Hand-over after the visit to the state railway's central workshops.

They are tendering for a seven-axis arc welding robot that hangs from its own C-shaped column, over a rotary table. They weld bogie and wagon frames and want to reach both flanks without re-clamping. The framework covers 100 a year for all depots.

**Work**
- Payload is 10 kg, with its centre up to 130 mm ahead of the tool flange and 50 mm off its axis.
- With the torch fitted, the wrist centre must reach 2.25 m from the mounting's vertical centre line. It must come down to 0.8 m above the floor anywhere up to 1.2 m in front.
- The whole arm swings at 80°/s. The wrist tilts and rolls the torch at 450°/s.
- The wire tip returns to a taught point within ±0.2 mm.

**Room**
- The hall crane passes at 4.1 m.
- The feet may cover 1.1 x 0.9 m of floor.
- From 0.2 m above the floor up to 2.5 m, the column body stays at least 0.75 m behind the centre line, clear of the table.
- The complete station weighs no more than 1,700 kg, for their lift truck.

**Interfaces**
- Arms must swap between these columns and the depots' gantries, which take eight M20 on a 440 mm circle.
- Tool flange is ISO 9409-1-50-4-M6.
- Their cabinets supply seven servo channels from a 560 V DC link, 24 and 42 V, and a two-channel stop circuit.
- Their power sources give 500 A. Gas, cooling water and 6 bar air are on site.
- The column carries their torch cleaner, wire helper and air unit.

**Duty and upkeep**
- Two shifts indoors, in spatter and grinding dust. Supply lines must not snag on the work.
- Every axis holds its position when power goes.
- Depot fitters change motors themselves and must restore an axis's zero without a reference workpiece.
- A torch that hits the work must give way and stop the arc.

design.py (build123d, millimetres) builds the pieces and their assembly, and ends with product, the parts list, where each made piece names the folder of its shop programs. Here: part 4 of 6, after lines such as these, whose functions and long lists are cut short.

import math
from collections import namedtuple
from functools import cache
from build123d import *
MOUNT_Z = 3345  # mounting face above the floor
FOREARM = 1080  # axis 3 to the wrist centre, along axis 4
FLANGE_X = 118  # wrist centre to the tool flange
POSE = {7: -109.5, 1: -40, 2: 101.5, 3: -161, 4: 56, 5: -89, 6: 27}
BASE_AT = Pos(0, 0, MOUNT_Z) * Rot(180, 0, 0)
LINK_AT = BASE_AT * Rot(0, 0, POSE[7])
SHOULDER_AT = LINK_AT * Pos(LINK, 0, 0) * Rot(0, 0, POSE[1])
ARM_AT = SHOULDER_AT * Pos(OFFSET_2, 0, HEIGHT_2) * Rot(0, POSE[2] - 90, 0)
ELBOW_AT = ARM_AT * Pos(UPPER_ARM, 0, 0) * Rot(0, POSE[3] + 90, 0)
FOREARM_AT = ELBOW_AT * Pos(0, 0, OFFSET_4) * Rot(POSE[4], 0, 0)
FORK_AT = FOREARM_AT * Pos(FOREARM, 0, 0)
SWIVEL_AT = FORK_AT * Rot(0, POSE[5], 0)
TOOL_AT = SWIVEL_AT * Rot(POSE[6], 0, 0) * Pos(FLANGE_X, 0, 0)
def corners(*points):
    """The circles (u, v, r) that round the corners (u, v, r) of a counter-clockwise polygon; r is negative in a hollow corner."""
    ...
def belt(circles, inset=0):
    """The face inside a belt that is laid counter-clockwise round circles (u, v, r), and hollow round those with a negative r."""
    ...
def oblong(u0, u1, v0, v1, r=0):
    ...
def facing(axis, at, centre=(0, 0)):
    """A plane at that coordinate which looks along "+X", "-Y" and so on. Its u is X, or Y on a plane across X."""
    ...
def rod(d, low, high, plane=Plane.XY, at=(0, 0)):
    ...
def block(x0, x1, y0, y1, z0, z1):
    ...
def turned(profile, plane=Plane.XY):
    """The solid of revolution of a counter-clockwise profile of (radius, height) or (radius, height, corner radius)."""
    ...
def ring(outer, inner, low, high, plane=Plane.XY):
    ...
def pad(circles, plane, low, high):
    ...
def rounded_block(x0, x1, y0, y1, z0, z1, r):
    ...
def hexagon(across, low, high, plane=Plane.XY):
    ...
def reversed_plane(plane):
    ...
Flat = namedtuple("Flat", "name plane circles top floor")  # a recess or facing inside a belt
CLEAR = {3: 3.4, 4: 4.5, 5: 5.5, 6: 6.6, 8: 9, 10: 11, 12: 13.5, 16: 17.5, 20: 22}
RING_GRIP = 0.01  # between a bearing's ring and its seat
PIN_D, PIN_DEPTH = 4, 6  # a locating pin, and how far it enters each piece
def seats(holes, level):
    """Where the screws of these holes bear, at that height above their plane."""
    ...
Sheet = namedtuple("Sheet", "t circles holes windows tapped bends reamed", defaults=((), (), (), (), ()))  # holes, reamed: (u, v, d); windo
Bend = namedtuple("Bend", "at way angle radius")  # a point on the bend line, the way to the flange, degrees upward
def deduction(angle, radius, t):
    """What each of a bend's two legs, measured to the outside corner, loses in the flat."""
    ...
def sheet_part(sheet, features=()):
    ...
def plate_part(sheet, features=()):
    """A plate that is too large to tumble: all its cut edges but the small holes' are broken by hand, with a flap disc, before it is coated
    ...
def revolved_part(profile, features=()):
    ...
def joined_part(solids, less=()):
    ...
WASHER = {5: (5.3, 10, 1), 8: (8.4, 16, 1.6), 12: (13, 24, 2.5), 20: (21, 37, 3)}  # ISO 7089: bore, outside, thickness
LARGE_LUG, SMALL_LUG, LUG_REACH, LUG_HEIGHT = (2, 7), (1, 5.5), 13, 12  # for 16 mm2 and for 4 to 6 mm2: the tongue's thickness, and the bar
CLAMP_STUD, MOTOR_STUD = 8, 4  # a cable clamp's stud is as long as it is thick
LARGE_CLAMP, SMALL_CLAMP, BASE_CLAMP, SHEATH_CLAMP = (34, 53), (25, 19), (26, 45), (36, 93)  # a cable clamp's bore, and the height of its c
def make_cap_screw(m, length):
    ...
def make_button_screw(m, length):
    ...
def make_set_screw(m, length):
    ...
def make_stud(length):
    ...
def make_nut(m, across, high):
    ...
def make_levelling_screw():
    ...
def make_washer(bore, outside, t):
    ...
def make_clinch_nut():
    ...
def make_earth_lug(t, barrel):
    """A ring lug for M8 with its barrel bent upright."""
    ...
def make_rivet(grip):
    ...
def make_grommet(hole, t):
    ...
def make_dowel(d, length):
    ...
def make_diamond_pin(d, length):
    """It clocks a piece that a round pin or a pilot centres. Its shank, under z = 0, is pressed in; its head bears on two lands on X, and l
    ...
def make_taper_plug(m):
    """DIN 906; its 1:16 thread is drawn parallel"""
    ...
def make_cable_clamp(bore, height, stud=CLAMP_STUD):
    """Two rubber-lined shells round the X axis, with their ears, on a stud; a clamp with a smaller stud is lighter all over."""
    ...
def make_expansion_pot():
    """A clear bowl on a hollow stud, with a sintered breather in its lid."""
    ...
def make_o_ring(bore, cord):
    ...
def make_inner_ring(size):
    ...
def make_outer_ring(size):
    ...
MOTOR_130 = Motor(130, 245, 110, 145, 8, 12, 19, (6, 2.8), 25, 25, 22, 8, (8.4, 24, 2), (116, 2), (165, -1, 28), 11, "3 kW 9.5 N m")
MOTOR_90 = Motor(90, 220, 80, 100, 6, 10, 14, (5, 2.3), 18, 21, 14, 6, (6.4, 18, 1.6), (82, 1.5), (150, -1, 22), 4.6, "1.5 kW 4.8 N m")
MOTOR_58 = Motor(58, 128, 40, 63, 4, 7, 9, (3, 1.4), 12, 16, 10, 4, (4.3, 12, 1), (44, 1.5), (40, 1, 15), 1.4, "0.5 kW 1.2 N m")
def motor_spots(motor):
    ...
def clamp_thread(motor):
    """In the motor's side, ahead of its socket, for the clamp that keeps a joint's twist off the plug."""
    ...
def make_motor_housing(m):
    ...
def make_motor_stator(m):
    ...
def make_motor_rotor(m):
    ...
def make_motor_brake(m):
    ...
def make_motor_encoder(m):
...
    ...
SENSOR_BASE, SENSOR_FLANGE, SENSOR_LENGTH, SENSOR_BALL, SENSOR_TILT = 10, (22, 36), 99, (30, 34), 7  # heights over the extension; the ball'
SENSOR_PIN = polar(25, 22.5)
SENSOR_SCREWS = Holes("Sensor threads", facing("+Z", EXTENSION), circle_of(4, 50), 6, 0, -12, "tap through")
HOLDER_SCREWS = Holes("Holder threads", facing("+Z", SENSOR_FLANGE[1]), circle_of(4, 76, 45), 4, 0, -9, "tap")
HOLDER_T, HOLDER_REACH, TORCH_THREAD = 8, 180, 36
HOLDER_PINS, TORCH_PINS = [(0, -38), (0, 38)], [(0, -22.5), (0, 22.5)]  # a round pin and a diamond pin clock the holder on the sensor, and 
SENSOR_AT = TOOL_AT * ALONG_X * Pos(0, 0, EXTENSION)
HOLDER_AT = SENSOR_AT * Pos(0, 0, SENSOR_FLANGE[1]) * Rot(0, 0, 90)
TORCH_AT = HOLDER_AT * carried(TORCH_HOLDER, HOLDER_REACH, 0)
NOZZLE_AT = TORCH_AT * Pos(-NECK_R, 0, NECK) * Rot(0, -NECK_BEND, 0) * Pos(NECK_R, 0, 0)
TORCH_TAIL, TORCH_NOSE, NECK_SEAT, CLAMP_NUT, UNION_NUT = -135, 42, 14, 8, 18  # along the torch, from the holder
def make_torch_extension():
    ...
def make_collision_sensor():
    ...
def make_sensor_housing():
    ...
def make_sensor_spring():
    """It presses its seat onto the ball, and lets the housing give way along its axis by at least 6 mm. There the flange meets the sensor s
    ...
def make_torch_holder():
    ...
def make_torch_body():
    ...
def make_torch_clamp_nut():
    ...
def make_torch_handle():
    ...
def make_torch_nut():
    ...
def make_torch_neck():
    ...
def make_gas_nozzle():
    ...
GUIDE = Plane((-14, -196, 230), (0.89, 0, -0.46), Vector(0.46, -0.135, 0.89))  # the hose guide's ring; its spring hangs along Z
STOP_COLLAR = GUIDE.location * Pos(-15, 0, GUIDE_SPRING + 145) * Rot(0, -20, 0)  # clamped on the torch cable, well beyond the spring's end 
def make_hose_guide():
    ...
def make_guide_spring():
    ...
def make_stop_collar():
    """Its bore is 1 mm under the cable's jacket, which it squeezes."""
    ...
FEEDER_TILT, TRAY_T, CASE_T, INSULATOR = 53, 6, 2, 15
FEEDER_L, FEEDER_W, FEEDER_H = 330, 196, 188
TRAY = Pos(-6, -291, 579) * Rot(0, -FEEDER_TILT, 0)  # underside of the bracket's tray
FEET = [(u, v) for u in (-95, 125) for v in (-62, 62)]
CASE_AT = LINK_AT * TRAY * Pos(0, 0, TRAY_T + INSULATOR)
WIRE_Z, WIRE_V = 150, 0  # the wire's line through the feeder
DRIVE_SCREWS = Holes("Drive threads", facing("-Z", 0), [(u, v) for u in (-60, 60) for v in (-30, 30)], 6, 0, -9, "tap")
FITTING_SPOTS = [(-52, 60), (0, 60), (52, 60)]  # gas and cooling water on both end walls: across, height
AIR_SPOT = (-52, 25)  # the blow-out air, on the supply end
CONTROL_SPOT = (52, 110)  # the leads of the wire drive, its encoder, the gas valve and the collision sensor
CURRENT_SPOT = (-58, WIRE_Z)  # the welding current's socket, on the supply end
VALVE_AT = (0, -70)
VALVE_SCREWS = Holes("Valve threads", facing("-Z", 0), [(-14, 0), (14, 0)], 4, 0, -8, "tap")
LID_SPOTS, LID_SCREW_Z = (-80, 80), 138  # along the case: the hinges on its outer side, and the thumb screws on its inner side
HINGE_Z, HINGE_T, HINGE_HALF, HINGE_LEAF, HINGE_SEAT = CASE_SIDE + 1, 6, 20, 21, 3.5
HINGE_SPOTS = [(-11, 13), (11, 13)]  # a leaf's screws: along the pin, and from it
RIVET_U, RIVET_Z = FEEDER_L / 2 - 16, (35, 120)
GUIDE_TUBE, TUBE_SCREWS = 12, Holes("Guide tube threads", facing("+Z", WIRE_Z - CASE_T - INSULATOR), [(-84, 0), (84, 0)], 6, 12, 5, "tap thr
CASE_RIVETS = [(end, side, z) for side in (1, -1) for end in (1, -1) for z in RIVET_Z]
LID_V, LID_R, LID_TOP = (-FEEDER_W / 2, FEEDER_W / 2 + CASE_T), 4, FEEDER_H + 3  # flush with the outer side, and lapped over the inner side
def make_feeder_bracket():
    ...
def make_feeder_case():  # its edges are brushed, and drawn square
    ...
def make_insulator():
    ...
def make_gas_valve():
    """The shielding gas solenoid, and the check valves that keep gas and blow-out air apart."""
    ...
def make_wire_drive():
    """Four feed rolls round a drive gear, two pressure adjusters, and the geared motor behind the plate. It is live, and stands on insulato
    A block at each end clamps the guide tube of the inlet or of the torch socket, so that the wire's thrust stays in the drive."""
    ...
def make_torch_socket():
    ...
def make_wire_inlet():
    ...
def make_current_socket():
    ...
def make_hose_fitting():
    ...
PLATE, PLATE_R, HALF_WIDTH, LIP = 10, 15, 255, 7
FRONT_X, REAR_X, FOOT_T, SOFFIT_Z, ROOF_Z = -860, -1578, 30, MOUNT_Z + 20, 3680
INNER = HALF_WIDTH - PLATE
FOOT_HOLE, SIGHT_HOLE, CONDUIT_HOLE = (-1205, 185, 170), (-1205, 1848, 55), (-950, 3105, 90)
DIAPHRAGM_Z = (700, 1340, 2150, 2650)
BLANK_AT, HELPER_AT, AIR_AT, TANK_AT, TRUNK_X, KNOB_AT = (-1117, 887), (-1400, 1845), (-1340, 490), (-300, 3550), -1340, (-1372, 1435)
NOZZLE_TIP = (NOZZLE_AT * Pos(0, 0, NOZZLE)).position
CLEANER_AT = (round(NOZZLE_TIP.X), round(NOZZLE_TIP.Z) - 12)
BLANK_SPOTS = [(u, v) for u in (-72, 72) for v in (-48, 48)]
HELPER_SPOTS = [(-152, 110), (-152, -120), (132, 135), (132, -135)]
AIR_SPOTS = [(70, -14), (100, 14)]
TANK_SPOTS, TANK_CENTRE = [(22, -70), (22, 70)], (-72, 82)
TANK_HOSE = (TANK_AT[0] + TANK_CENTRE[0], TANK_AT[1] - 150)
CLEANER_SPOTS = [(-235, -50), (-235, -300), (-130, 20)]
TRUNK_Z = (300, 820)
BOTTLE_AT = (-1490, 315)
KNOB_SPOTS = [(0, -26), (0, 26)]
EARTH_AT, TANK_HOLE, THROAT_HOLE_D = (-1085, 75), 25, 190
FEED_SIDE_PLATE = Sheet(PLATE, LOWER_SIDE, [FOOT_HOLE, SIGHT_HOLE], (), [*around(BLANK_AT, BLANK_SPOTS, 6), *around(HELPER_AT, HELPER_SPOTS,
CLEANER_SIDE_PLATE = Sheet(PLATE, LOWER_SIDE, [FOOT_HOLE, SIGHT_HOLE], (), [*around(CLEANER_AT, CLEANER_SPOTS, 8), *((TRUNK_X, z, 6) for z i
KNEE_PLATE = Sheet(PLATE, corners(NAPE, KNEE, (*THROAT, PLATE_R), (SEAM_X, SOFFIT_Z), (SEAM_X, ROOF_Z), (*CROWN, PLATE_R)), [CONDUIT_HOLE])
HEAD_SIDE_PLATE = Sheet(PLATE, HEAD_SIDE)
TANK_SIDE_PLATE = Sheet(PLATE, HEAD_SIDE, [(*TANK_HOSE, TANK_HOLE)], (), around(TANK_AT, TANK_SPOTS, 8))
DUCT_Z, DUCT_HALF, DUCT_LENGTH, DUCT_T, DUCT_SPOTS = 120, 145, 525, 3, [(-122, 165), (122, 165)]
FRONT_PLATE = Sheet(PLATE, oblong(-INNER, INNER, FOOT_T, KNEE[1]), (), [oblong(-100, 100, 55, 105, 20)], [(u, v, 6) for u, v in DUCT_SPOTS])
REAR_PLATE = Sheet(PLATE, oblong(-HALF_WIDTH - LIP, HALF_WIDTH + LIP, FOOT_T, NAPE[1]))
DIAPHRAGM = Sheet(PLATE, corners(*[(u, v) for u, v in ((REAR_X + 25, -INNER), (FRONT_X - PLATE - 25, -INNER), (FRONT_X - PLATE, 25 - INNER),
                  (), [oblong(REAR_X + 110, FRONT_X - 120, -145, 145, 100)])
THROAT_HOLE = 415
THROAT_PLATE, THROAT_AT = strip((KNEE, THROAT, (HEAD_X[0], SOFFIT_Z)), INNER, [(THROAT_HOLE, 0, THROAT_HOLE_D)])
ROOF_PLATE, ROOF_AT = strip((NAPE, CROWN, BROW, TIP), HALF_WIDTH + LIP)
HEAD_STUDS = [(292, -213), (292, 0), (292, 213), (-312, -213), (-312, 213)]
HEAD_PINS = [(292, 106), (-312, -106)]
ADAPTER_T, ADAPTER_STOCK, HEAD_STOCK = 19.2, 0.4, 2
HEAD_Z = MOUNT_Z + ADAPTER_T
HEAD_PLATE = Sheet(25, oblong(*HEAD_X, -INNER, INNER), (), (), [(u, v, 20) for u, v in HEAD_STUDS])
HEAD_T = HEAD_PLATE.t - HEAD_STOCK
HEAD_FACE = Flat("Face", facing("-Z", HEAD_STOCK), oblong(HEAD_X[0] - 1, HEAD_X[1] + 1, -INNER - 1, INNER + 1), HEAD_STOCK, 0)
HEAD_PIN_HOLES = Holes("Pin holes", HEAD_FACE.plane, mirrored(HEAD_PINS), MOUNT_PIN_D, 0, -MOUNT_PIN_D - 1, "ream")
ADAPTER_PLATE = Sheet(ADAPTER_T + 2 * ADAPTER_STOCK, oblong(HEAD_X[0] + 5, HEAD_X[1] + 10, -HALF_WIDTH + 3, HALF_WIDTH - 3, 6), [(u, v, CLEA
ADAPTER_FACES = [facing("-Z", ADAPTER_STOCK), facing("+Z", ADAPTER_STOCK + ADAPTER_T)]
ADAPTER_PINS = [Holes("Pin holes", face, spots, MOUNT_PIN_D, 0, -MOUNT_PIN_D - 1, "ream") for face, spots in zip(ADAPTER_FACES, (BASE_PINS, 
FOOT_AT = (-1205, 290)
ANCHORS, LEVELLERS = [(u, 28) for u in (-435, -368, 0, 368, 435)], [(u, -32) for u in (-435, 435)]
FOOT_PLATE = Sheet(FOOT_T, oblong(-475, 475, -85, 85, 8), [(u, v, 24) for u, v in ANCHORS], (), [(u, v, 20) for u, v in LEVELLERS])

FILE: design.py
FEET_AT = [Pos(FOOT_AT[0], way * FOOT_AT[1], 0) * Rot(0, 0, 90 - 90 * way) for way in (-1, 1)]
BLANKING_PLATE = Sheet(8, oblong(-86, 86, -62, 62, 4), [(u, v, CLEAR[6]) for u, v in BLANK_SPOTS])
DUCT_LOSS = deduction(90, DUCT_T, DUCT_T)


def duct_blank():
    side, leg, end, tab = DUCT_HALF - DUCT_LOSS, DUCT_HALF + DUCT_Z - 2 * DUCT_LOSS, DUCT_LENGTH - DUCT_LOSS, DUCT_HALF - 8
    half = [(DUCT_LOSS - 66, -tab, 4), (12, -tab), (12, -leg), (end - 8, -leg), (end - 8, -tab), (end + DUCT_Z - 2 - DUCT_LOSS, -tab)]
    bends = [Bend((100, way * side), (0, way), -90, DUCT_T) for way in (-1, 1)] + [Bend((end, 0), (1, 0), -90, DUCT_T), Bend((DUCT_LOSS, 0), (-1, 0), 90, DUCT_T)]
    return Sheet(DUCT_T, corners(*half, *[(p[0], -p[1], *p[2:]) for p in half[::-1]]), [(2 * DUCT_LOSS - (z - DUCT_Z + DUCT_T), y, CLEAR[6]) for y, z in DUCT_SPOTS], (), (), bends)


FLOOR_DUCT = duct_blank()


def make_feed_side_plate():
    return plate_part(FEED_SIDE_PLATE)


def make_cleaner_side_plate():
    return plate_part(CLEANER_SIDE_PLATE)


def make_knee_plate():
    return plate_part(KNEE_PLATE)


def make_head_side_plate():
    return plate_part(HEAD_SIDE_PLATE)


def make_tank_side_plate():
    return plate_part(TANK_SIDE_PLATE)


def make_front_plate():
    return plate_part(FRONT_PLATE)


def make_rear_plate():
    return plate_part(REAR_PLATE)


def make_throat_plate():
    return plate_part(THROAT_PLATE)


def make_roof_plate():
    return plate_part(ROOF_PLATE)


def make_diaphragm():
    return sheet_part(DIAPHRAGM)


def make_head_plate():
    return plate_part(HEAD_PLATE, [HEAD_FACE, HEAD_PIN_HOLES])


def make_foot_plate():
    return plate_part(FOOT_PLATE)


def make_blanking_plate():
    return sheet_part(BLANKING_PLATE)


def make_floor_duct():
    return plate_part(FLOOR_DUCT)


def make_adapter_plate():
    return plate_part(ADAPTER_PLATE, [*(Flat("Face", face, oblong(-400, 400, -400, 400), ADAPTER_STOCK, 0) for face in ADAPTER_FACES), *ADAPTER_PINS])


# ---------------------------------------------------------------- bought fittings on the column, along the column's own axes
def on_side(way, at):
    return Pos(at[0], way * HALF_WIDTH, at[1])


def side_screws(way, at, spots, lift):
    return [facing("+Y" if way > 0 else "-Y", way * (HALF_WIDTH + lift), (at[0] + u, at[1] + v)).location for u, v in spots]


def fixing_holes(spots, thread):
    return [rod(CLEAR[thread], -14, 14, Plane.XZ, spot) for spot in spots]


REAMER_Y = round(NOZZLE_TIP.Y) - HALF_WIDTH


def make_cleaner_frame():
    """Mounting plate, nozzle clamp, and the air motor that lifts the reamer."""
    at = (0, REAMER_Y)
    frame = [block(-250, -50, 0, 10, -325, 36), block(-62, -50, 10, REAMER_Y + 85, -325, 30), block(-50, 42, REAMER_Y - 62, REAMER_Y + 62, -42, 0), block(-50, 34, REAMER_Y - 40, REAMER_Y + 40, -135, -105), block(-50, 30, REAMER_Y - 30, REAMER_Y + 30, -300, -280)]
    motor = [rod(46, -280, -135, at=at), rod(54, -235, -215, at=at), rod(14, -105, -42, at=at)]
    clamp = [block(-50, -26, REAMER_Y - 62, REAMER_Y + 62, 0, 34), block(-26, 36, REAMER_Y + 34, REAMER_Y + 62, 0, 30), *(rod(12, -105, -42, at=(22, REAMER_Y + dy)) for dy in (-30, 30))]
    return joined_part([*frame, *motor, *clamp], [*fixing_holes(CLEANER_SPOTS, 8), rod(30, -20, 0, at=at)])


def make_cleaner_box():
    return joined_part([rounded_block(-215, -62, 10, 122, -325, -20, 5)])


def make_wire_cutter():
    y = REAMER_Y + 85
    return joined_part([block(-100, -40, y, y + 22, -325, 50), block(-100, -10, y + 22, y + 48, -10, 50), rod(30, -170, -10, at=(-60, y + 36)), rod(16, 50, 80, at=(-75, y + 20)), block(-100, 10, y, y + 48, -335, -325)])


def make_cleaner_tray():
    tray = Solid.extrude_taper(facing("-Z", -325, (0, REAMER_Y)) * belt(oblong(-62, 72, -72, 72, 16)), (0, 0, -80), 8)
    return joined_part([tray], [pad(oblong(-46, 58, -58, 58, 8), facing("-Z", -325, (0, REAMER_Y)), 0, 70)])


def make_trunking():
    low, high = TRUNK_Z[0] - 35, TRUNK_Z[1] + 55
    return joined_part([pad(oblong(-25, 25, 0, 42, 3), Plane.XY, low, high)], [pad(oblong(-23, 23, 2, 40, 1), Plane.XY, low, high), *fixing_holes([(0, z) for z in TRUNK_Z], 6), *(rod(12, -43, -39, Plane.XZ, (0, z)) for z in TRUNK_Z)])


def make_setting_pin():
    """The point that the torch's wire is checked against."""
    return joined_part([block(-18, 18, 0, 8, -36, 36), rounded_block(-14, 14, 7, 70, -16, 16, 3), turned([(0, 68), (13, 68), (13, 105), (3, 125), (0, 125)], facing("+Y", 0))], fixing_holes(KNOB_SPOTS, 6))


HELPER_WIRE = (96, -135)  # the wire's line through the helper: along and off the side plate


def make_wire_helper():
    u, v = HELPER_WIRE
    body = [block(-165, 145, -5, 0, -150, 150), block(u - 20, u + 20, v + 30, -5, -60, 60), rounded_block(u - 38, u + 22, v - 32, v + 40, -85, 85, 8), block(u - 62, u - 38, v - 45, v + 30, -150, 150)]
    fittings = [rod(22, -125, 125, at=(u, v)), rod(14, -150, 150, at=(u, v)), *(rod(34, 20, 34, facing("+X", u, (v, z))) for z in (-40, 40))]
    return joined_part([*body, *fittings], fixing_holes(HELPER_SPOTS, 8))


def make_helper_box():
    return joined_part([rounded_block(-138, 12, -95, -5, -135, 28, 6), *(rod(20, -155, -135, at=(u, -50)) for u in (-100, -20)), rod(12, -147, -135, at=(-5, -14))])


def make_air_unit():
    """Shut-off valve, filter and regulator."""
    heads = [block(-20, 115, -5, 0, -28, 28), block(-20, 40, -22, -5, -25, 25), rounded_block(-118, -58, -85, -20, -45, 45, 6), rounded_block(-60, 4, -85, -20, -45, 45, 6)]
    return joined_part([*heads, rod(52, -175, -45, at=(-28, -53)), rod(12, -200, -175, at=(-28, -53)), rod(40, -120, -45, at=(-88, -53))], fixing_holes(AIR_SPOTS, 6))


def make_air_knobs():
    return joined_part([rod(44, 45, 125, at=(-28, -53)), rod(38, 45, 105, at=(-88, -53)), block(-90, -28, -62, -44, 45, 60)])


def make_air_tank():
    """The reservoir that blows the torch's nozzle clear."""
    at = facing("+Z", 0, TANK_CENTRE)
    return joined_part([turned([(0, -112), (60, -112, 22), (60, 112, 22), (0, 112)], at), rod(20, -135, -112, at)])


def make_tank_bracket():
    at = facing("+Z", 0, TANK_CENTRE)
    straps = [solid for z in (-62, 62) for solid in (ring(126, 120, z - 9, z + 9, at), block(-105, -39, 6, 21, z - 9, z + 9))]
    valve = [block(-215, -120, 0, 6, -85, 10), rounded_block(-205, -145, 5, 70, -75, -5, 5), rod(30, -5, 45, at=(-175, 40)), rod(14, -105, -75, at=(-175, 40))]
    heads = [hexagon(10, 6, 10, facing("+Y", 0, (x, way * z))) for x, z in ((-22, 62), (-57, 47), (-57, 77)) for way in (1, -1)]
    return joined_part([block(-120, 38, 0, 6, -92, 92), *straps, *valve, *heads], fixing_holes(TANK_SPOTS, 8))


def make_spray_bottle():
    return revolved_part([(0, 0), (52, 0, 8), (52, 270, 25), (18, 290), (18, 315), (0, 315)])

# ---------------------------------------------------------------- where the pieces lie
FLIP = Rot(180, 0, 0)
HALF_TOOTH = Rot(0, 0, 180 / MITRE_TEETH)
SMALL_MOTORS = [motor_place(J4), *WRIST_MOTORS]
DRUM_AT = FOREARM_AT * ALONG_X
HAND_AT = SWIVEL_AT * ALONG_X
FLANGE_AT = TOOL_AT * ALONG_X * Pos(0, 0, -FLANGE_X)
CROSS_AT = [FORK_AT * LEFT, FORK_AT * RIGHT]
PINIONS_AT = [line * Plane((FOREARM, 0, 0), (0, 0, 1), (-1, 0, 0)).location for line in SHAFTS_AT]
RING_AT = SHOULDER_AT * RING_SCREWS.plane.location
CONNECTOR_AT = BASE_AT * CONNECTOR_FACE.location
BOARD_PLACE = CONNECTOR_AT * facing("-Z", -BOARD_LIFT, BOARD_AT).location
END_WALLS = (("+X", FEEDER_L / 2), ("-X", -FEEDER_L / 2))  # torch end, supply end
WIRE_ENDS, FITTINGS_AT, CONTROLS_AT = ([CASE_AT * facing(*wall, spot).location for wall in END_WALLS for spot in spots] for spots in ([(WIRE_V, WIRE_Z)], FITTING_SPOTS, [CONTROL_SPOT]))
GLAND_PLACE = LINK_AT * Pos(*GLAND_AT, GLAND_Z)
FEEDER_LID_AT = CASE_AT * Pos(0, 0, LID_TOP)
FEED_SIDE, CLEANER_SIDE = Plane.XZ.offset(INNER).location, Plane.XZ.offset(-HALF_WIDTH).location
ANCHORS_AT = [foot * Pos(*spot, FOOT_T) for foot in FEET_AT for spot in ANCHORS]
HEAD_NUTS = [Pos(*spot, MOUNT_Z) * FLIP for spot in HEAD_STUDS]
BASE_NUTS = [BASE_AT * Pos(*spot, BASE_FLANGE) for spot in BASE_SPOTS]
CURRENT_AT = CASE_AT * facing(*END_WALLS[1], CURRENT_SPOT).location
AIR_FITTING_AT = CASE_AT * facing(*END_WALLS[1], AIR_SPOT).location
VALVE_PLACE = CASE_AT * Pos(*VALVE_AT, CASE_T)
DRIVE_FEET = [CASE_AT * Pos(*spot, CASE_T + INSULATOR) * FLIP for spot in DRIVE_SCREWS.spots]
LID_SIDES = [CASE_AT * facing("+Y", LID_V[1], (u, LID_SCREW_Z)).location for u in LID_SPOTS]
HINGES_AT = [CASE_AT * facing("-Y", LID_V[0], (u, HINGE_Z)).location for u in LID_SPOTS]
HINGE_HOLES = [hinge_at * Pos(u, way * v, 0) for way in (-1, 1) for hinge_at in HINGES_AT for u, v in HINGE_SPOTS]  # four in the case, four in the lid
STEADY_AT = DRUM_AT * Pos(0, 0, POST_X[1])
LUGS_AT = [facing("-Y", -HALF_WIDTH, EARTH_AT).location * Rot(0, 0, 180), ARM_AT * seats(ARM_EARTH, LARGE.wall)[0] * Rot(0, 0, 90), DRUM_AT * seats(PLATE_EARTH, 0)[0] * Rot(0, 0, 180)]  # on the column, in the upper arm, on the motor plate

CLAMPS_AT = [LINK_AT * LINK_CLAMP.plane.location, SHOULDER_AT * SHOULDER_CLAMP.plane.location, ARM_AT * seats(ARM_CLAMP, LARGE.wall)[0], ELBOW_AT * reversed_plane(ELBOW_CLAMP.plane.offset(-ELBOW_WALL)).location * Rot(0, 0, -146)]
LUG_SCREWS = [at * Pos(0, 0, t) for at, (t, _) in zip(LUGS_AT, (LARGE_LUG, SMALL_LUG, SMALL_LUG))]
BASE_CLAMPS_AT = [BASE_AT * seat for holes in (BASE_CLAMPS, BASE_SHEATH_CLAMP) for seat in seats(holes, 0)]
MOTORS = {7: (motor_place(J7), MOTOR_130), 1: (motor_place(J1), MOTOR_130), 3: (motor_place(J3), MOTOR_90), 5: (WRIST_MOTORS[0], MOTOR_58), 6: (WRIST_MOTORS[1], MOTOR_58)}  # those whose cables come straight from a joint
MOTOR_CLAMPS_AT = {a: place * clamp_thread(motor).plane.location for a, (place, motor) in MOTORS.items()}
MOTOR_CLAMP = {7: (12, 15), 1: (12, 15), 3: (10, 12), 5: (9, 8.5), 6: (13, 10.5)}  # motor 6's also holds the forearm's earth lead
BASE_BULKHEADS = [CONNECTOR_AT * Pos(u, v, CONNECTOR_PLATE.t) for u, v, _ in BULKHEADS]
BASE_BULKHEAD_NUTS = [CONNECTOR_AT * Pos(u, v, 0) * FLIP for u, v, _ in BULKHEADS]
RIVETS_AT = [CASE_AT * facing("+Y" if side > 0 else "-Y", side * FEEDER_W / 2, (end * RIVET_U, z)).location for end, side, z in CASE_RIVETS]
DRIVE_AT = CASE_AT * Pos(0, 0, CASE_T + INSULATOR)
CROSS_SHAFTS_AT = [side * HALF_TOOTH for side in CROSS_AT]
HAND_SHAFT_AT = HAND_AT * Rot(0, 0, -POSE[5])  # its gear has rolled round the cross shaft's
GEARED = [*PINIONS_AT, HAND_SHAFT_AT]  # the three shafts that carry a pinion at their tip
KEYS_AT = [shaft * key.plane.location for shaft, keys in zip((*GEARED, *CROSS_SHAFTS_AT), (PINION_KEYS, PINION_KEYS, HAND_KEYS[:1], CROSS_KEYS_5[:1], CROSS_KEYS_6)) for key in keys]
LONG_KEYS_AT = [CROSS_SHAFTS_AT[0] * CROSS_KEYS_5[1].plane.location, HAND_SHAFT_AT * HAND_KEYS[1].plane.location]
GENERATOR_ENDS = [CROSS_SHAFTS_AT[0] * Pos(0, 0, GENERATOR_5[0]) * FLIP, HAND_SHAFT_AT * Pos(0, 0, GENERATOR_6[1])]
FLEXSPLINE_AT = SWIVEL_AT * LEFT
REAR_BEARINGS_AT = [shaft * Pos(0, 0, z) for shaft, z in zip(GEARED, (REAR_BEARING, REAR_BEARING, HAND_BEARING))]
CROSS_BEARINGS_AT = [CROSS_AT[k] * Pos(0, 0, z) for k, z in ((0, CUP_BEARING), (1, CUP_BEARING), (1, TIP_BEARING), (0, CAP_BEARING))]
PINS_AT = [*(DRUM_AT * Pos(*spot, x) for x in POST_X for spot in POST_PINS), HOLDER_AT * Pos(*HOLDER_PINS[0]), TORCH_AT * Pos(*TORCH_PINS[0]), DRUM_AT * Pos(*WRIST_PIN, WRIST_X)]
DIAMONDS_AT = [FLANGE_AT * Pos(*FLANGE_PIN, OUTPUT_6_X) * FLIP, SENSOR_AT * Plane(SENSOR_PIN, Vector(SENSOR_PIN).rotate(Axis.Z, 90), (0, 0, 1)).location, HOLDER_AT * Pos(*HOLDER_PINS[1]) * FLIP, TORCH_AT * Pos(*TORCH_PINS[1]) * FLIP]
ROOT_PINS_AT = [DRUM_AT * Pos(*spot, x) * Rot(0, 0, 90) * way for spot, x, way in ((DRUM_PIN, PLATE_X, FLIP), (ROOT_PIN, ROOT_X, Location()))]
MOUNT_PINS_AT = [Pos(*HEAD_PINS[0], HEAD_Z), BASE_AT * Pos(*BASE_PINS[0])]
HEAD_PIN_LINE = Vector(HEAD_PINS[0]) - Vector(HEAD_PINS[1])
MOUNT_DIAMONDS_AT = [Plane((*HEAD_PINS[1], HEAD_Z), HEAD_PIN_LINE.rotate(Axis.Z, 90), (0, 0, -1)).location, BASE_AT * Pos(*BASE_PINS[1])]
PLUGS_AT = [frame * hole.plane.location for frame, holes in ((LINK_AT, LINK_PLUGS), (SHOULDER_AT, SHOULDER_PLUGS), (ELBOW_AT, ELBOW_PLUGS)) for hole in holes]
BUFFERS_AT = [BASE_AT * Pos(0, 0, BUFFER_Z + BUFFER_HEIGHT / 2) * Rot(turn, 0, 0) for turn in (0, 180)]


def lift(z):
    return Pos(0, 0, z)


def on(frame, holes, level):
    return [frame * seat for seat in seats(holes, level)]


def several(shape, places):
    return [place * shape for place in places]


def case_screws(j):
    return on(j.housing, case_threads(j), -j.gearing.flange[0])


def wheel_place(j):
    return case_place(j) * lift(j.gearing.rim[0])


def wheel_screws(j):
    return on(wheel_place(j), wheel_holes(j.gearing), j.gearing.web)


def pinion_place(j):
    return rotor_place(j) * lift(-j.gearing.motor.reach - j.gearing.motor.seat)


def pinion_screw(j):
    return pinion_place(j) * FLIP * lift(j.gearing.motor.washer[2])


def motor_screws(place, motor):
    return [place * Pos(*spot, motor.flange) for spot in motor_spots(motor)]


def case_ring(j):
    return case_place(j) * lift(j.gearing.flange[1] + 3 + 0.7 * j.gearing.o_ring[1])


def motor_ring(j):
    return motor_place(j) * lift(0.4 * j.gearing.motor.o_ring[1])


def sleeve_ring_place(j):
    return out_place(j) * lift(sum(SLEEVE_GROOVE) / 2)


def dowel_place(j):
    return out_place(j) * Pos(*dowel_spot(j.gearing)[0]) * Rot(0, 0, 90)


def oil_plugs(j):
    return on(j.housing, oil_ports(j)[0], j.gearing.motor_z + STOCK)


def vent_place(j):
    return on(j.link, vent(j)[0], LARGE.wall)[0]


def for_large(places):
    return [place for j in LARGE_JOINTS for place in places(j)]


if __name__ == "__main__":
    assembly = Compound(children=[
        # column
        FEED_SIDE * make_feed_side_plate(),  # Feed side plate
        CLEANER_SIDE * make_cleaner_side_plate(),  # Cleaner side plate
        *several(make_knee_plate(), (FEED_SIDE, CLEANER_SIDE)),  # Knee plate
        FEED_SIDE * make_head_side_plate(),  # Head side plate
        CLEANER_SIDE * make_tank_side_plate(),  # Tank side plate
        Plane.YZ.offset(FRONT_X - PLATE) * make_front_plate(),  # Front plate
        Plane.YZ.offset(REAR_X - PLATE) * make_rear_plate(),  # Rear plate
        THROAT_AT * make_throat_plate(),  # Throat plate
        ROOF_AT * make_roof_plate(),  # Roof plate
        *several(make_diaphragm(), map(lift, DIAPHRAGM_Z)),  # Diaphragm
        lift(HEAD_Z - HEAD_STOCK) * make_head_plate(),  # Head plate
        *several(make_foot_plate(), FEET_AT),  # Foot plate
        lift(MOUNT_Z - ADAPTER_STOCK) * make_adapter_plate(),  # Adapter plate
        *several(make_dowel(MOUNT_PIN_D, 2 * MOUNT_PIN_D), [at * lift(-MOUNT_PIN_D) for at in MOUNT_PINS_AT]),  # Mount pin
        *several(make_diamond_pin(MOUNT_PIN_D, 2 * MOUNT_PIN_D), MOUNT_DIAMONDS_AT),  # Diamond mount pin
        *several(make_stud(90), [Pos(*spot, HEAD_Z + HEAD_T) for spot in HEAD_STUDS]),  # Head stud
        *several(make_stud(70), [BASE_AT * Pos(*spot, -19) * FLIP for spot in BASE_SPOTS]),  # Base stud
        *several(make_stud(65), [at * lift(65 - FOOT_T) for at in ANCHORS_AT]),  # Anchor
        *several(make_washer(*WASHER[20]), [*ANCHORS_AT, *HEAD_NUTS, *BASE_NUTS]),  # Stud washer
        *several(make_nut(20, 30, 18), [at * lift(WASHER[20][2]) for at in (*ANCHORS_AT, *HEAD_NUTS, *BASE_NUTS)]),  # Stud nut
        *several(make_levelling_screw(), [foot * Pos(*spot, 60) for foot in FEET_AT for spot in LEVELLERS]),  # Levelling screw
        Pos(FRONT_X, 0, DUCT_Z - DUCT_T) * make_floor_duct(),  # Floor duct
        *several(make_cap_screw(6, 12), [facing("+X", FRONT_X + DUCT_T, spot).location for spot in DUCT_SPOTS]),  # Duct screw
        facing("-Y", -HALF_WIDTH, BLANK_AT) * make_blanking_plate(),  # Blanking plate
        *several(make_button_screw(6, 16), side_screws(-1, BLANK_AT, BLANK_SPOTS, BLANKING_PLATE.t)),  # Blanking screw
        on_side(-1, HELPER_AT) * make_wire_helper(),  # Wire helper
        on_side(-1, HELPER_AT) * make_helper_box(),  # Wire helper box
        *several(make_cap_screw(8, 16), side_screws(-1, HELPER_AT, HELPER_SPOTS, 5)),  # Helper screw
        on_side(-1, AIR_AT) * make_air_unit(),  # Air unit
        on_side(-1, AIR_AT) * make_air_knobs(),  # Air unit knobs
        *several(make_cap_screw(6, 16), side_screws(-1, AIR_AT, AIR_SPOTS, 5)),  # Air unit screw
        on_side(1, CLEANER_AT) * make_cleaner_frame(),  # Cleaner frame
        on_side(1, CLEANER_AT) * make_cleaner_box(),  # Cleaner box
        on_side(1, CLEANER_AT) * make_wire_cutter(),  # Cleaner wire cutter
        on_side(1, CLEANER_AT) * make_cleaner_tray(),  # Cleaner tray
        *several(make_cap_screw(8, 20), side_screws(1, CLEANER_AT, CLEANER_SPOTS, 10)),  # Cleaner screw
        on_side(1, (TRUNK_X, 0)) * make_trunking(),  # Trunking
        *several(make_button_screw(6, 12), side_screws(1, (TRUNK_X, 0), [(0, z) for z in TRUNK_Z], 2)),  # Trunking screw
        on_side(1, KNOB_AT) * make_setting_pin(),  # Setting pin
        *several(make_cap_screw(6, 16), side_screws(1, KNOB_AT, KNOB_SPOTS, 8)),  # Setting pin screw
        on_side(1, TANK_AT) * make_air_tank(),  # Air tank
        on_side(1, TANK_AT) * make_tank_bracket(),  # Air tank bracket
        *several(make_cap_screw(8, 16), side_screws(1, TANK_AT, TANK_SPOTS, 6)),  # Tank screw
        Pos(*BOTTLE_AT, FOOT_T) * make_spray_bottle(),  # Spray bottle
        *several(make_grommet(FOOT_HOLE[2], PLATE), [side * Pos(*FOOT_HOLE[:2]) for side in (FEED_SIDE, CLEANER_SIDE)]),  # Foot grommet
        FEED_SIDE * Pos(*CONDUIT_HOLE[:2]) * make_grommet(CONDUIT_HOLE[2], PLATE),  # Conduit grommet
        THROAT_AT * Pos(THROAT_HOLE, 0) * make_grommet(THROAT_HOLE_D, PLATE),  # Throat grommet
        CLEANER_SIDE * Pos(*TANK_HOSE) * make_grommet(TANK_HOLE, PLATE),  # Tank grommet
        LUGS_AT[0] * make_earth_lug(*LARGE_LUG),  # Earth lug
        *several(make_earth_lug(*SMALL_LUG), LUGS_AT[1:]),  # Small earth lug

        # base
        BASE_AT * make_base(),  # Base
        *several(make_buffer(), BUFFERS_AT),  # Buffer
        *several(make_button_screw(10, 40), on(BASE_AT, BUFFER_SCREWS, BUFFER_HEIGHT)),  # Buffer screw
        CONNECTOR_AT * make_connector_plate(),  # Connector plate
        *several(make_button_screw(5, 12), on(BASE_AT, CONNECTOR_SCREWS, CONNECTOR_PLATE.t)),  # Connector plate screw
        *several(make_motor_socket(), [CONNECTOR_AT * Pos(*spot, CONNECTOR_PLATE.t) for spot in SOCKET_SPOTS]),  # Motor socket
        *several(make_motor_plug(), [CONNECTOR_AT * Pos(*spot, CONNECTOR_PLATE.t) for spot in SOCKET_SPOTS]),  # Motor plug
        *several(make_cap_screw(4, 8), [CONNECTOR_AT * Pos(*spot, CONNECTOR_PLATE.t + 4) for spot in SOCKET_SCREWS]),  # Socket screw
        *several(make_cable_clamp(*BASE_CLAMP), BASE_CLAMPS_AT[:2]),  # Base cable clamp
        BASE_CLAMPS_AT[2] * make_cable_clamp(*SHEATH_CLAMP),  # Sheath clamp
        *several(make_board_post(), [CONNECTOR_AT * Pos(*spot, -BOARD_LIFT) for spot in POST_SPOTS]),  # Board post
        *several(make_button_screw(3, 8), [CONNECTOR_AT * Pos(*spot, CONNECTOR_PLATE.t) for spot in POST_SPOTS]),  # Board screw
        BOARD_PLACE * make_brake_board(),  # Brake board
        *several(make_button_screw(3, 8), [BOARD_PLACE * Pos(*spot, BOARD_T) for spot in BOARD_HOLES]),  # Board screw

        # axes 7, 1 and 2
        *several(make_reducer_case(LARGE), map(case_place, LARGE_JOINTS)),  # Large reducer case
        *several(make_reducer_output(LARGE), map(out_place, LARGE_JOINTS)),  # Large reducer output
        *several(make_reducer_input(LARGE), map(case_place, LARGE_JOINTS)),  # Large reducer input
        *several(make_cap_screw(10, 50), for_large(case_screws)),  # Large case screw
        *several(make_cap_screw(12, 40), for_large(output_screws)),  # Large output screw
        *several(make_diamond_pin(LARGE.dowel, 2 * LARGE.dowel), map(dowel_place, LARGE_JOINTS)),  # Large dowel
        *several(make_o_ring(*LARGE.o_ring), map(case_ring, LARGE_JOINTS)),  # Large case O-ring
        *several(make_large_sleeve(), map(out_place, LARGE_JOINTS)),  # Large sleeve
        *several(make_o_ring(*sleeve_ring(LARGE)), map(sleeve_ring_place, LARGE_JOINTS)),  # Large sleeve O-ring
        *several(make_washer(*WASHER[12]), output_seats(J2)),  # Large output washer
        *several(make_lip_seal(LARGE), [case_place(j) * lift(LARGE.chamber) for j in LARGE_JOINTS]),  # Large lip seal
        *several(make_taper_plug(10), for_large(oil_plugs)),  # Large oil plug
        *several(make_expansion_pot(), map(vent_place, (J7, J1))),  # Expansion pot
        vent_place(J2) * make_taper_plug(10),  # Large vent plug
        *several(make_o_ring(*VENT_RING), [out_place(j) * Pos(*VENT_SPOT, 0.4 * VENT_RING[1]) for j in LARGE_JOINTS]),  # Large vent O-ring
        *several(make_large_wheel(), map(wheel_place, LARGE_JOINTS)),  # Large wheel
        *several(make_cap_screw(5, 14), for_large(wheel_screws)),  # Large wheel screw
        pinion_place(J7) * make_pinion_7(),  # Link pinion
        *several(make_large_pinion(), map(pinion_place, (J1, J2))),  # Shoulder pinion
        *several(make_washer(*MOTOR_130.washer), [pinion_place(j) * FLIP for j in LARGE_JOINTS]),  # Large pinion washer
        *several(make_button_screw(8, 16), map(pinion_screw, LARGE_JOINTS)),  # Large pinion screw
        *several(make_motor_housing(MOTOR_130), map(motor_place, LARGE_JOINTS)),  # Large motor housing
        *several(make_motor_stator(MOTOR_130), map(motor_place, LARGE_JOINTS)),  # Large motor stator
        *several(make_motor_rotor(MOTOR_130), map(rotor_place, LARGE_JOINTS)),  # Large motor rotor
        *several(make_motor_brake(MOTOR_130), map(motor_place, LARGE_JOINTS)),  # Large motor brake
        *several(make_motor_encoder(MOTOR_130), map(motor_place, LARGE_JOINTS)),  # Large motor encoder
        *several(make_o_ring(*MOTOR_130.o_ring), map(motor_ring, LARGE_JOINTS)),  # Large motor O-ring
        *several(make_cap_screw(8, 25), for_large(lambda j: motor_screws(motor_place(j), MOTOR_130))),  # Large motor screw
        *several(make_cable_clamp(*MOTOR_CLAMP[7], MOTOR_STUD), (MOTOR_CLAMPS_AT[7], MOTOR_CLAMPS_AT[1])),  # Large motor clamp

        # axis 3
        case_place(J3) * make_reducer_case(MEDIUM),  # Medium reducer case
        out_place(J3) * make_reducer_output(MEDIUM),  # Medium reducer output
        case_place(J3) * make_reducer_input(MEDIUM),  # Medium reducer input
        *several(make_cap_screw(6, 35), case_screws(J3)),  # Medium case screw
        *several(make_cap_screw(8, 25), output_screws(J3)),  # Medium output screw
        dowel_place(J3) * make_diamond_pin(MEDIUM.dowel, 2 * MEDIUM.dowel),  # Medium dowel
        case_ring(J3) * make_o_ring(*MEDIUM.o_ring),  # Medium case O-ring
        out_place(J3) * make_medium_sleeve(),  # Medium sleeve
        sleeve_ring_place(J3) * make_o_ring(*sleeve_ring(MEDIUM)),  # Medium sleeve O-ring
        *several(make_washer(*WASHER[8]), output_seats(J3)),  # Medium output washer
        case_place(J3) * lift(MEDIUM.chamber) * make_lip_seal(MEDIUM),  # Medium lip seal
        *several(make_taper_plug(8), oil_plugs(J3)),  # Medium oil plug
        wheel_place(J3) * make_medium_wheel(),  # Medium wheel
        *several(make_cap_screw(4, 12), wheel_screws(J3)),  # Medium wheel screw
        pinion_place(J3) * make_pinion_3(),  # Elbow pinion
        pinion_place(J3) * FLIP * make_washer(*MOTOR_90.washer),  # Medium pinion washer
        pinion_screw(J3) * make_button_screw(6, 12),  # Medium pinion screw
        motor_place(J3) * make_motor_housing(MOTOR_90),  # Medium motor housing
        motor_place(J3) * make_motor_stator(MOTOR_90),  # Medium motor stator
        rotor_place(J3) * make_motor_rotor(MOTOR_90),  # Medium motor rotor
        motor_place(J3) * make_motor_brake(MOTOR_90),  # Medium motor brake
        motor_place(J3) * make_motor_encoder(MOTOR_90),  # Medium motor encoder
        motor_ring(J3) * make_o_ring(*MOTOR_90.o_ring),  # Medium motor O-ring
        *several(make_cap_screw(6, 20), motor_screws(motor_place(J3), MOTOR_90)),  # Medium motor screw
        MOTOR_CLAMPS_AT[3] * make_cable_clamp(*MOTOR_CLAMP[3], MOTOR_STUD),  # Medium motor clamp

        # axis 4, and the motors of axes 4, 5 and 6
        case_place(J4) * make_reducer_case(SMALL),  # Small reducer case
        out_place(J4) * make_reducer_output(SMALL),  # Small reducer output
        case_place(J4) * make_reducer_input(SMALL),  # Small reducer input
        *several(make_cap_screw(5, 30), case_screws(J4)),  # Small case screw
        *several(make_cap_screw(6, 20), output_screws(J4)),  # Small output screw
        dowel_place(J4) * make_diamond_pin(SMALL.dowel, 2 * SMALL.dowel),  # Small dowel
        case_ring(J4) * make_o_ring(*SMALL.o_ring),  # Small case O-ring
        out_place(J4) * make_small_sleeve(),  # Small sleeve
        sleeve_ring_place(J4) * make_o_ring(*sleeve_ring(SMALL)),  # Small sleeve O-ring
        case_place(J4) * lift(SMALL.chamber) * make_lip_seal(SMALL),  # Small lip seal
        *several(make_taper_plug(8), oil_plugs(J4)),  # Small oil plug
        wheel_place(J4) * make_small_wheel(),  # Small wheel
        *several(make_cap_screw(3, 10), wheel_screws(J4)),  # Small wheel screw
        pinion_place(J4) * make_pinion_4(),  # Forearm pinion
        pinion_place(J4) * FLIP * make_washer(*MOTOR_58.washer),  # Small pinion washer
        pinion_screw(J4) * make_button_screw(4, 8),  # Small pinion screw
        *several(make_motor_housing(MOTOR_58), SMALL_MOTORS),  # Small motor housing
        *several(make_motor_stator(MOTOR_58), SMALL_MOTORS),  # Small motor stator

        *several(make_motor_rotor(MOTOR_58), [rotor_place(J4), *WRIST_MOTORS]),  # Small motor rotor
        *several(make_motor_brake(MOTOR_58), SMALL_MOTORS),  # Small motor brake
        *several(make_motor_encoder(MOTOR_58), SMALL_MOTORS),  # Small motor encoder
        motor_ring(J4) * make_o_ring(*MOTOR_58.o_ring),  # Small motor O-ring
        *several(make_cap_screw(4, 14), [screw for place in SMALL_MOTORS for screw in motor_screws(place, MOTOR_58)]),  # Small motor screw
        MOTOR_CLAMPS_AT[5] * make_cable_clamp(*MOTOR_CLAMP[5], MOTOR_STUD),  # Small motor clamp
        MOTOR_CLAMPS_AT[6] * make_cable_clamp(*MOTOR_CLAMP[6], MOTOR_STUD),  # Wide motor clamp

        # eccentric link
        LINK_AT * make_link(),  # Eccentric link
        LINK_AT * make_link_cover(),  # Link cover
        *several(make_button_screw(5, 16), [screw for holes in COVER_SCREWS for screw in on(LINK_AT, holes, COVER_WALL)]),  # Link cover screw
        GLAND_PLACE * make_hose_gland(),  # Hose gland
        GLAND_PLACE * lift(-COVER_WALL) * FLIP * make_gland_nut(),  # Gland nut
        LINK_AT * LINK_LID_FACE.location * make_link_lid(),  # Link lid
        *several(make_button_screw(5, 12), on(LINK_AT, LINK_LID_SCREWS, LINK_LID.t)),  # Link lid screw
        *several(make_washer(*WASHER[8]), on(LINK_AT, EARTH_SCREW, 0)),  # Earth washer
        *several(make_cap_screw(8, 12), [*on(LINK_AT, EARTH_SCREW, WASHER[8][2]), *LUG_SCREWS]),  # Earth screw
        *several(make_taper_plug(10), PLUGS_AT),  # Casting plug
        *several(make_cable_clamp(*LARGE_CLAMP), CLAMPS_AT[:2]),  # Large cable clamp
        *several(make_cable_clamp(*SMALL_CLAMP), CLAMPS_AT[2:]),  # Small cable clamp

        # shoulder and upper arm
        SHOULDER_AT * make_shoulder(),  # Shoulder
        RING_AT * make_bright_ring(),  # Bright ring
        *several(make_cap_screw(5, 30), on(SHOULDER_AT, RING_SCREWS, 20)),  # Bright ring screw
        SHOULDER_AT * TOP_FACE.location * make_reference_plate(),  # Reference plate
        *several(make_button_screw(6, 12), on(SHOULDER_AT, TOP_SCREWS, REFERENCE_PLATE.t)),  # Reference plate screw
        *several(make_taper_plug(10), [SHOULDER_AT * face.location for face in (DRAIN_FACE, DRAIN_2_FACE)]),  # Drain plug
        ARM_AT * make_upper_arm(),  # Upper arm
        ARM_AT * CAP_2_FACE.location * make_shoulder_cap(),  # Shoulder cap
        *several(make_button_screw(5, 12), on(ARM_AT, CAP_2_SCREWS, 3)),  # Shoulder cap screw
        ARM_AT * CAP_3_FACE.location * make_elbow_cap(),  # Elbow cap
        *several(make_button_screw(4, 10), on(ARM_AT, CAP_3_SCREWS, 3)),  # Elbow cap screw
        *several(make_set_screw(12, 12), on(ARM_AT, ARM_PLUGS, 0)),  # Lifting thread plug

        # elbow and forearm
        ELBOW_AT * make_elbow_housing(),  # Elbow housing
        ELBOW_AT * REAR_FACE.location * make_rear_cover(),  # Rear cover
        *several(make_button_screw(4, 10), on(ELBOW_AT, REAR_SCREWS, 3)),  # Rear cover screw
        ELBOW_AT * LID_FACE.location * make_inspection_lid(),  # Inspection lid
        *several(make_button_screw(4, 10), on(ELBOW_AT, LID_SCREWS, INSPECTION_LID.t)),  # Inspection lid screw
        ELBOW_AT * NOSE_FACE.location * make_nose_ring(),  # Nose ring
        *several(make_button_screw(4, 10), on(ELBOW_AT, NOSE_SCREWS, NOSE_RING.t)),  # Nose ring screw
        ELBOW_AT * make_hose_guide(),  # Hose guide
        ELBOW_AT * GUIDE.location * make_guide_spring(),  # Hose guide sleeve
        ELBOW_AT * STOP_COLLAR * make_stop_collar(),  # Stop collar
        *several(make_cap_screw(6, 16), on(ELBOW_AT, GUIDE_SCREWS, 6)),  # Hose guide screw
        DRUM_AT * make_motor_drum(),  # Motor drum
        DRUM_AT * lift(DRUM_BEARING_X) * make_inner_ring("drum"),  # Drum bearing inner ring
        DRUM_AT * lift(DRUM_BEARING_X) * make_outer_ring("drum"),  # Drum bearing outer ring
        DRUM_AT * make_motor_plate(),  # Motor plate
        *several(make_diamond_pin(PIN_D, 2 * PIN_DEPTH), ROOT_PINS_AT),  # Root pin
        *several(make_shaft_coupling(), [line * ALONG_X for line in SHAFTS_AT]),  # Shaft coupling
        *several(make_cap_screw(4, 12), [screw for line in SHAFTS_AT for screw in on(line * ALONG_X, COUPLING_SCREWS, COUPLING_SEAT)]),  # Coupling clamp screw
        *several(make_long_shaft(), SHAFTS_AT),  # Long shaft
        *several(make_set_screw(4, 4), [line * facing("+Y", STUB_AF / 2 + 4, (SET_SCREW_X, 0)).location for line in SHAFTS_AT]),  # Shaft set screw
        DRUM_AT * make_steady_post(),  # Steady post
        *several(make_dowel(PIN_D, 2 * PIN_DEPTH), [at * lift(-PIN_DEPTH) for at in PINS_AT]),  # Locating pin
        *several(make_diamond_pin(PIN_D, 2 * PIN_DEPTH), DIAMONDS_AT),  # Diamond pin
        DRUM_AT * lift(MOTOR_X) * FLIP * make_cap_screw(8, 30),  # Post screw
        STEADY_AT * make_shaft_steady(),  # Shaft steady
        STEADY_AT * lift(STEADY_T) * make_cap_screw(8, 25),  # Steady screw
        *several(make_inner_ring(6802), on(STEADY_AT, STEADY_FEATURES[0], STEADY_FEATURES[0].floor)),  # Steady bearing inner ring
        *several(make_outer_ring(6802), on(STEADY_AT, STEADY_FEATURES[0], STEADY_FEATURES[0].floor)),  # Steady bearing outer ring
        FOREARM_AT * make_forearm(),  # Forearm
        *several(make_cap_screw(5, 30), on(FOREARM_AT, ROOT_HOLES._replace(plane=facing("+X", ROOT_X)), 10)),  # Forearm screw

        # wrist
        FORK_AT * make_wrist_fork(),  # Wrist fork
        *several(make_cap_screw(6, 20), [FORK_AT * facing("+X", FORK_FRONT, spot).location for spot in WRIST_SPOTS]),  # Fork screw
        *several(make_set_screw(5, 4), [plug for holes in FORK_PLUGS for plug in on(FORK_AT, holes, 0)]),  # Fork plug
        FORK_AT * RETAINER_SCREWS.plane.location * make_bearing_retainer(),  # Bearing retainer
        *several(make_button_screw(4, 10), on(FORK_AT, RETAINER_SCREWS, BEARING_RETAINER.t)),  # Retainer screw
        *several(make_bearing_spacer(), GEARED),  # Bearing spacer
        SWIVEL_AT * make_swivel(),  # Wrist swivel
        CROSS_AT[0] * make_pilot_cup(),  # Pilot cup
        CROSS_AT[1] * make_trunnion(),  # Trunnion
        *several(make_wrist_cap(), CROSS_AT),  # Wrist cap
        *several(make_button_screw(3, 10), [screw for side in CROSS_AT for screw in on(side, CAP_HOLES, CAP_HOLES.top)]),  # Wrist cap screw
        CROSS_AT[1] * lift(SWIVEL_Y - 7) * make_inner_ring(6805),  # Trunnion bearing inner ring
        CROSS_AT[1] * lift(SWIVEL_Y - 7) * make_outer_ring(6805),  # Trunnion bearing outer ring
        *several(make_pinion_shaft(), PINIONS_AT),  # Pinion shaft
        CROSS_SHAFTS_AT[0] * make_cross_shaft_5(),  # Short cross shaft
        CROSS_SHAFTS_AT[1] * make_cross_shaft_6(),  # Long cross shaft
        HAND_SHAFT_AT * make_hand_shaft(),  # Hand shaft
        *several(make_mitre_gear(), [*PINIONS_AT, *(shaft * lift(SHAFT_Y) * FLIP for shaft in CROSS_SHAFTS_AT), CROSS_SHAFTS_AT[1], HAND_SHAFT_AT]),  # Mitre gear
        *several(make_parallel_key(KEY), KEYS_AT),  # Parallel key
        *several(make_parallel_key(LONG_KEY), LONG_KEYS_AT),  # Generator key
        *several(make_washer(*WASHER[NUT_THREAD]), GENERATOR_ENDS),  # Generator washer
        *several(make_nut(NUT_THREAD, *NUT), [end * lift(WASHER[NUT_THREAD][2]) for end in GENERATOR_ENDS]),  # Generator nut
        *several(make_washer(SLIDE_BORE, COLLAR_D, SHIM_T), [*(side * lift(SHAFT_Y - MITRE_BACK - SHIM_T) for side in CROSS_AT), CROSS_AT[1] * lift(MITRE_BACK), CROSS_AT[0] * lift(GENERATOR_5[1])]),  # Gear shim
        *several(make_inner_ring(626), [shaft * lift(FRONT_BEARING) for shaft in GEARED]),  # Front bearing inner ring
        *several(make_outer_ring(626), [shaft * lift(FRONT_BEARING) for shaft in GEARED]),  # Front bearing outer ring
        *several(make_inner_ring(6801), REAR_BEARINGS_AT),  # Rear bearing inner ring
        *several(make_outer_ring(6801), REAR_BEARINGS_AT),  # Rear bearing outer ring
        *several(make_inner_ring(686), CROSS_BEARINGS_AT),  # Cross bearing inner ring
        *several(make_outer_ring(686), CROSS_BEARINGS_AT),  # Cross bearing outer ring
        CROSS_AT[0] * make_reducer_5_case(),  # Swivel reducer case
        FLEXSPLINE_AT * make_reducer_5_output(),  # Swivel reducer output
        CROSS_SHAFTS_AT[0] * make_reducer_5_input(),  # Swivel reducer input
        CROSS_AT[0] * make_spline_carrier(),  # Spline carrier
        *several(make_cap_screw(3, 10), on(CROSS_AT[0], SPLINE_THREADS, SPLINE_HEADS)),  # Spline screw
        CROSS_AT[0] * lift(SWIVEL_BEARING_Y) * make_inner_ring("swivel"),  # Swivel bearing inner ring
        CROSS_AT[0] * lift(SWIVEL_BEARING_Y) * make_outer_ring("swivel"),  # Swivel bearing outer ring
        *several(make_dowel(PIN_D + RING_GRIP, 32), [CROSS_AT[0] * Pos(*spot, FORK_GAP - PIN_DEPTH) for spot in WRIST_PINS]),  # Carrier pin
        *several(make_cap_screw(4, 25), [CROSS_AT[0] * Pos(*spot, FORK_Y - WRIST_HEADS) for spot in WRIST_BOLTS]),  # Swivel case screw
        FLEXSPLINE_AT * make_flexspline_clamp(),  # Flexspline clamp
        *several(make_cap_screw(4, 12), on(FLEXSPLINE_AT, FLEXSPLINE_HOLES, FLEXSPLINE_HOLES.top)),  # Swivel output screw
        HAND_AT * make_reducer_6_case(),  # Hand reducer case
        FLANGE_AT * make_reducer_6_output(),  # Hand reducer output
        HAND_SHAFT_AT * make_reducer_6_input(),  # Hand reducer input
        *several(make_cap_screw(4, 14), on(SWIVEL_AT, HAND_SCREWS, 6)),  # Hand case screw
        FLANGE_AT * make_tool_flange(),  # Tool flange
        *several(make_cap_screw(4, 14), on(FLANGE_AT, REDUCER_6_THREADS, 6)),  # Tool flange screw

        # torch
        FLANGE_AT * Pos(*TOOL_PIN[0], FLANGE_X) * make_diamond_pin(6, 12),  # Tool dowel
        TOOL_AT * ALONG_X * make_torch_extension(),  # Torch extension
        *several(make_cap_screw(6, 16), [TOOL_AT * ALONG_X * Pos(*spot, 8) for spot in TOOL_SPOTS]),  # Extension screw
        SENSOR_AT * make_collision_sensor(),  # Collision sensor
        SENSOR_AT * make_sensor_housing(),  # Collision sensor housing
        SENSOR_AT * make_sensor_spring(),  # Collision sensor spring
        *several(make_cap_screw(6, 20), [SENSOR_AT * Pos(*spot, SENSOR_BASE) for spot in SENSOR_SCREWS.spots]),  # Sensor screw
        HOLDER_AT * make_torch_holder(),  # Torch holder
        *several(make_cap_screw(4, 14), on(SENSOR_AT, HOLDER_SCREWS, HOLDER_T)),  # Holder screw
        TORCH_AT * make_torch_body(),  # Torch body
        TORCH_AT * make_torch_handle(),  # Torch handle
        TORCH_AT * lift(HOLDER_T) * make_torch_clamp_nut(),  # Torch clamp nut
        TORCH_AT * lift(UNION_NUT) * make_torch_nut(),  # Torch nut
        TORCH_AT * make_torch_neck(),  # Torch neck
        NOZZLE_AT * make_gas_nozzle(),  # Gas nozzle

        # wire feeder
        LINK_AT * TRAY * make_feeder_bracket(),  # Feeder bracket
        *several(make_cap_screw(8, 16), on(LINK_AT, BRACKET_SCREWS, TRAY_T)),  # Feeder bracket screw
        *several(make_insulator(), [*(CASE_AT * Pos(*spot, -INSULATOR) for spot in FEET), *DRIVE_FEET]),  # Insulator
        CASE_AT * make_feeder_case(),  # Feeder case
        *several(make_cap_screw(6, 10), [CASE_AT * Pos(*spot, CASE_T) for spot in FEET]),  # Feeder case screw
        *several(make_rivet(2 * CASE_T), RIVETS_AT),  # Feeder case rivet
        DRIVE_AT * make_wire_drive(),  # Wire drive
        *several(make_set_screw(6, 6), on(DRIVE_AT, TUBE_SCREWS, TUBE_SCREWS.top)),  # Guide tube screw
        *several(make_button_screw(6, 10), on(CASE_AT, DRIVE_SCREWS, 0)),  # Wire drive screw
        WIRE_ENDS[0] * make_torch_socket(),  # Torch socket
        WIRE_ENDS[1] * make_wire_inlet(),  # Wire inlet
        *several(make_current_socket(), (CURRENT_AT, BASE_BULKHEADS[0])),  # Current socket
        *several(make_coupling_nut(), [*(end * lift(-CASE_T) * FLIP for end in (*WIRE_ENDS, CURRENT_AT)), BASE_BULKHEAD_NUTS[0]]),  # Coupling nut
        VALVE_PLACE * make_gas_valve(),  # Gas valve
        *several(make_button_screw(4, 8), on(VALVE_PLACE, VALVE_SCREWS, CASE_T)),  # Gas valve screw
        *several(make_clinch_nut(), [*(side * lift(-2 * CASE_T) * FLIP for side in LID_SIDES), *(hole * lift(-CASE_T) * FLIP for hole in HINGE_HOLES)]),  # Clinch nut
        *several(make_hose_fitting(), [*FITTINGS_AT, AIR_FITTING_AT, *BASE_BULKHEADS[2:]]),  # Hose fitting
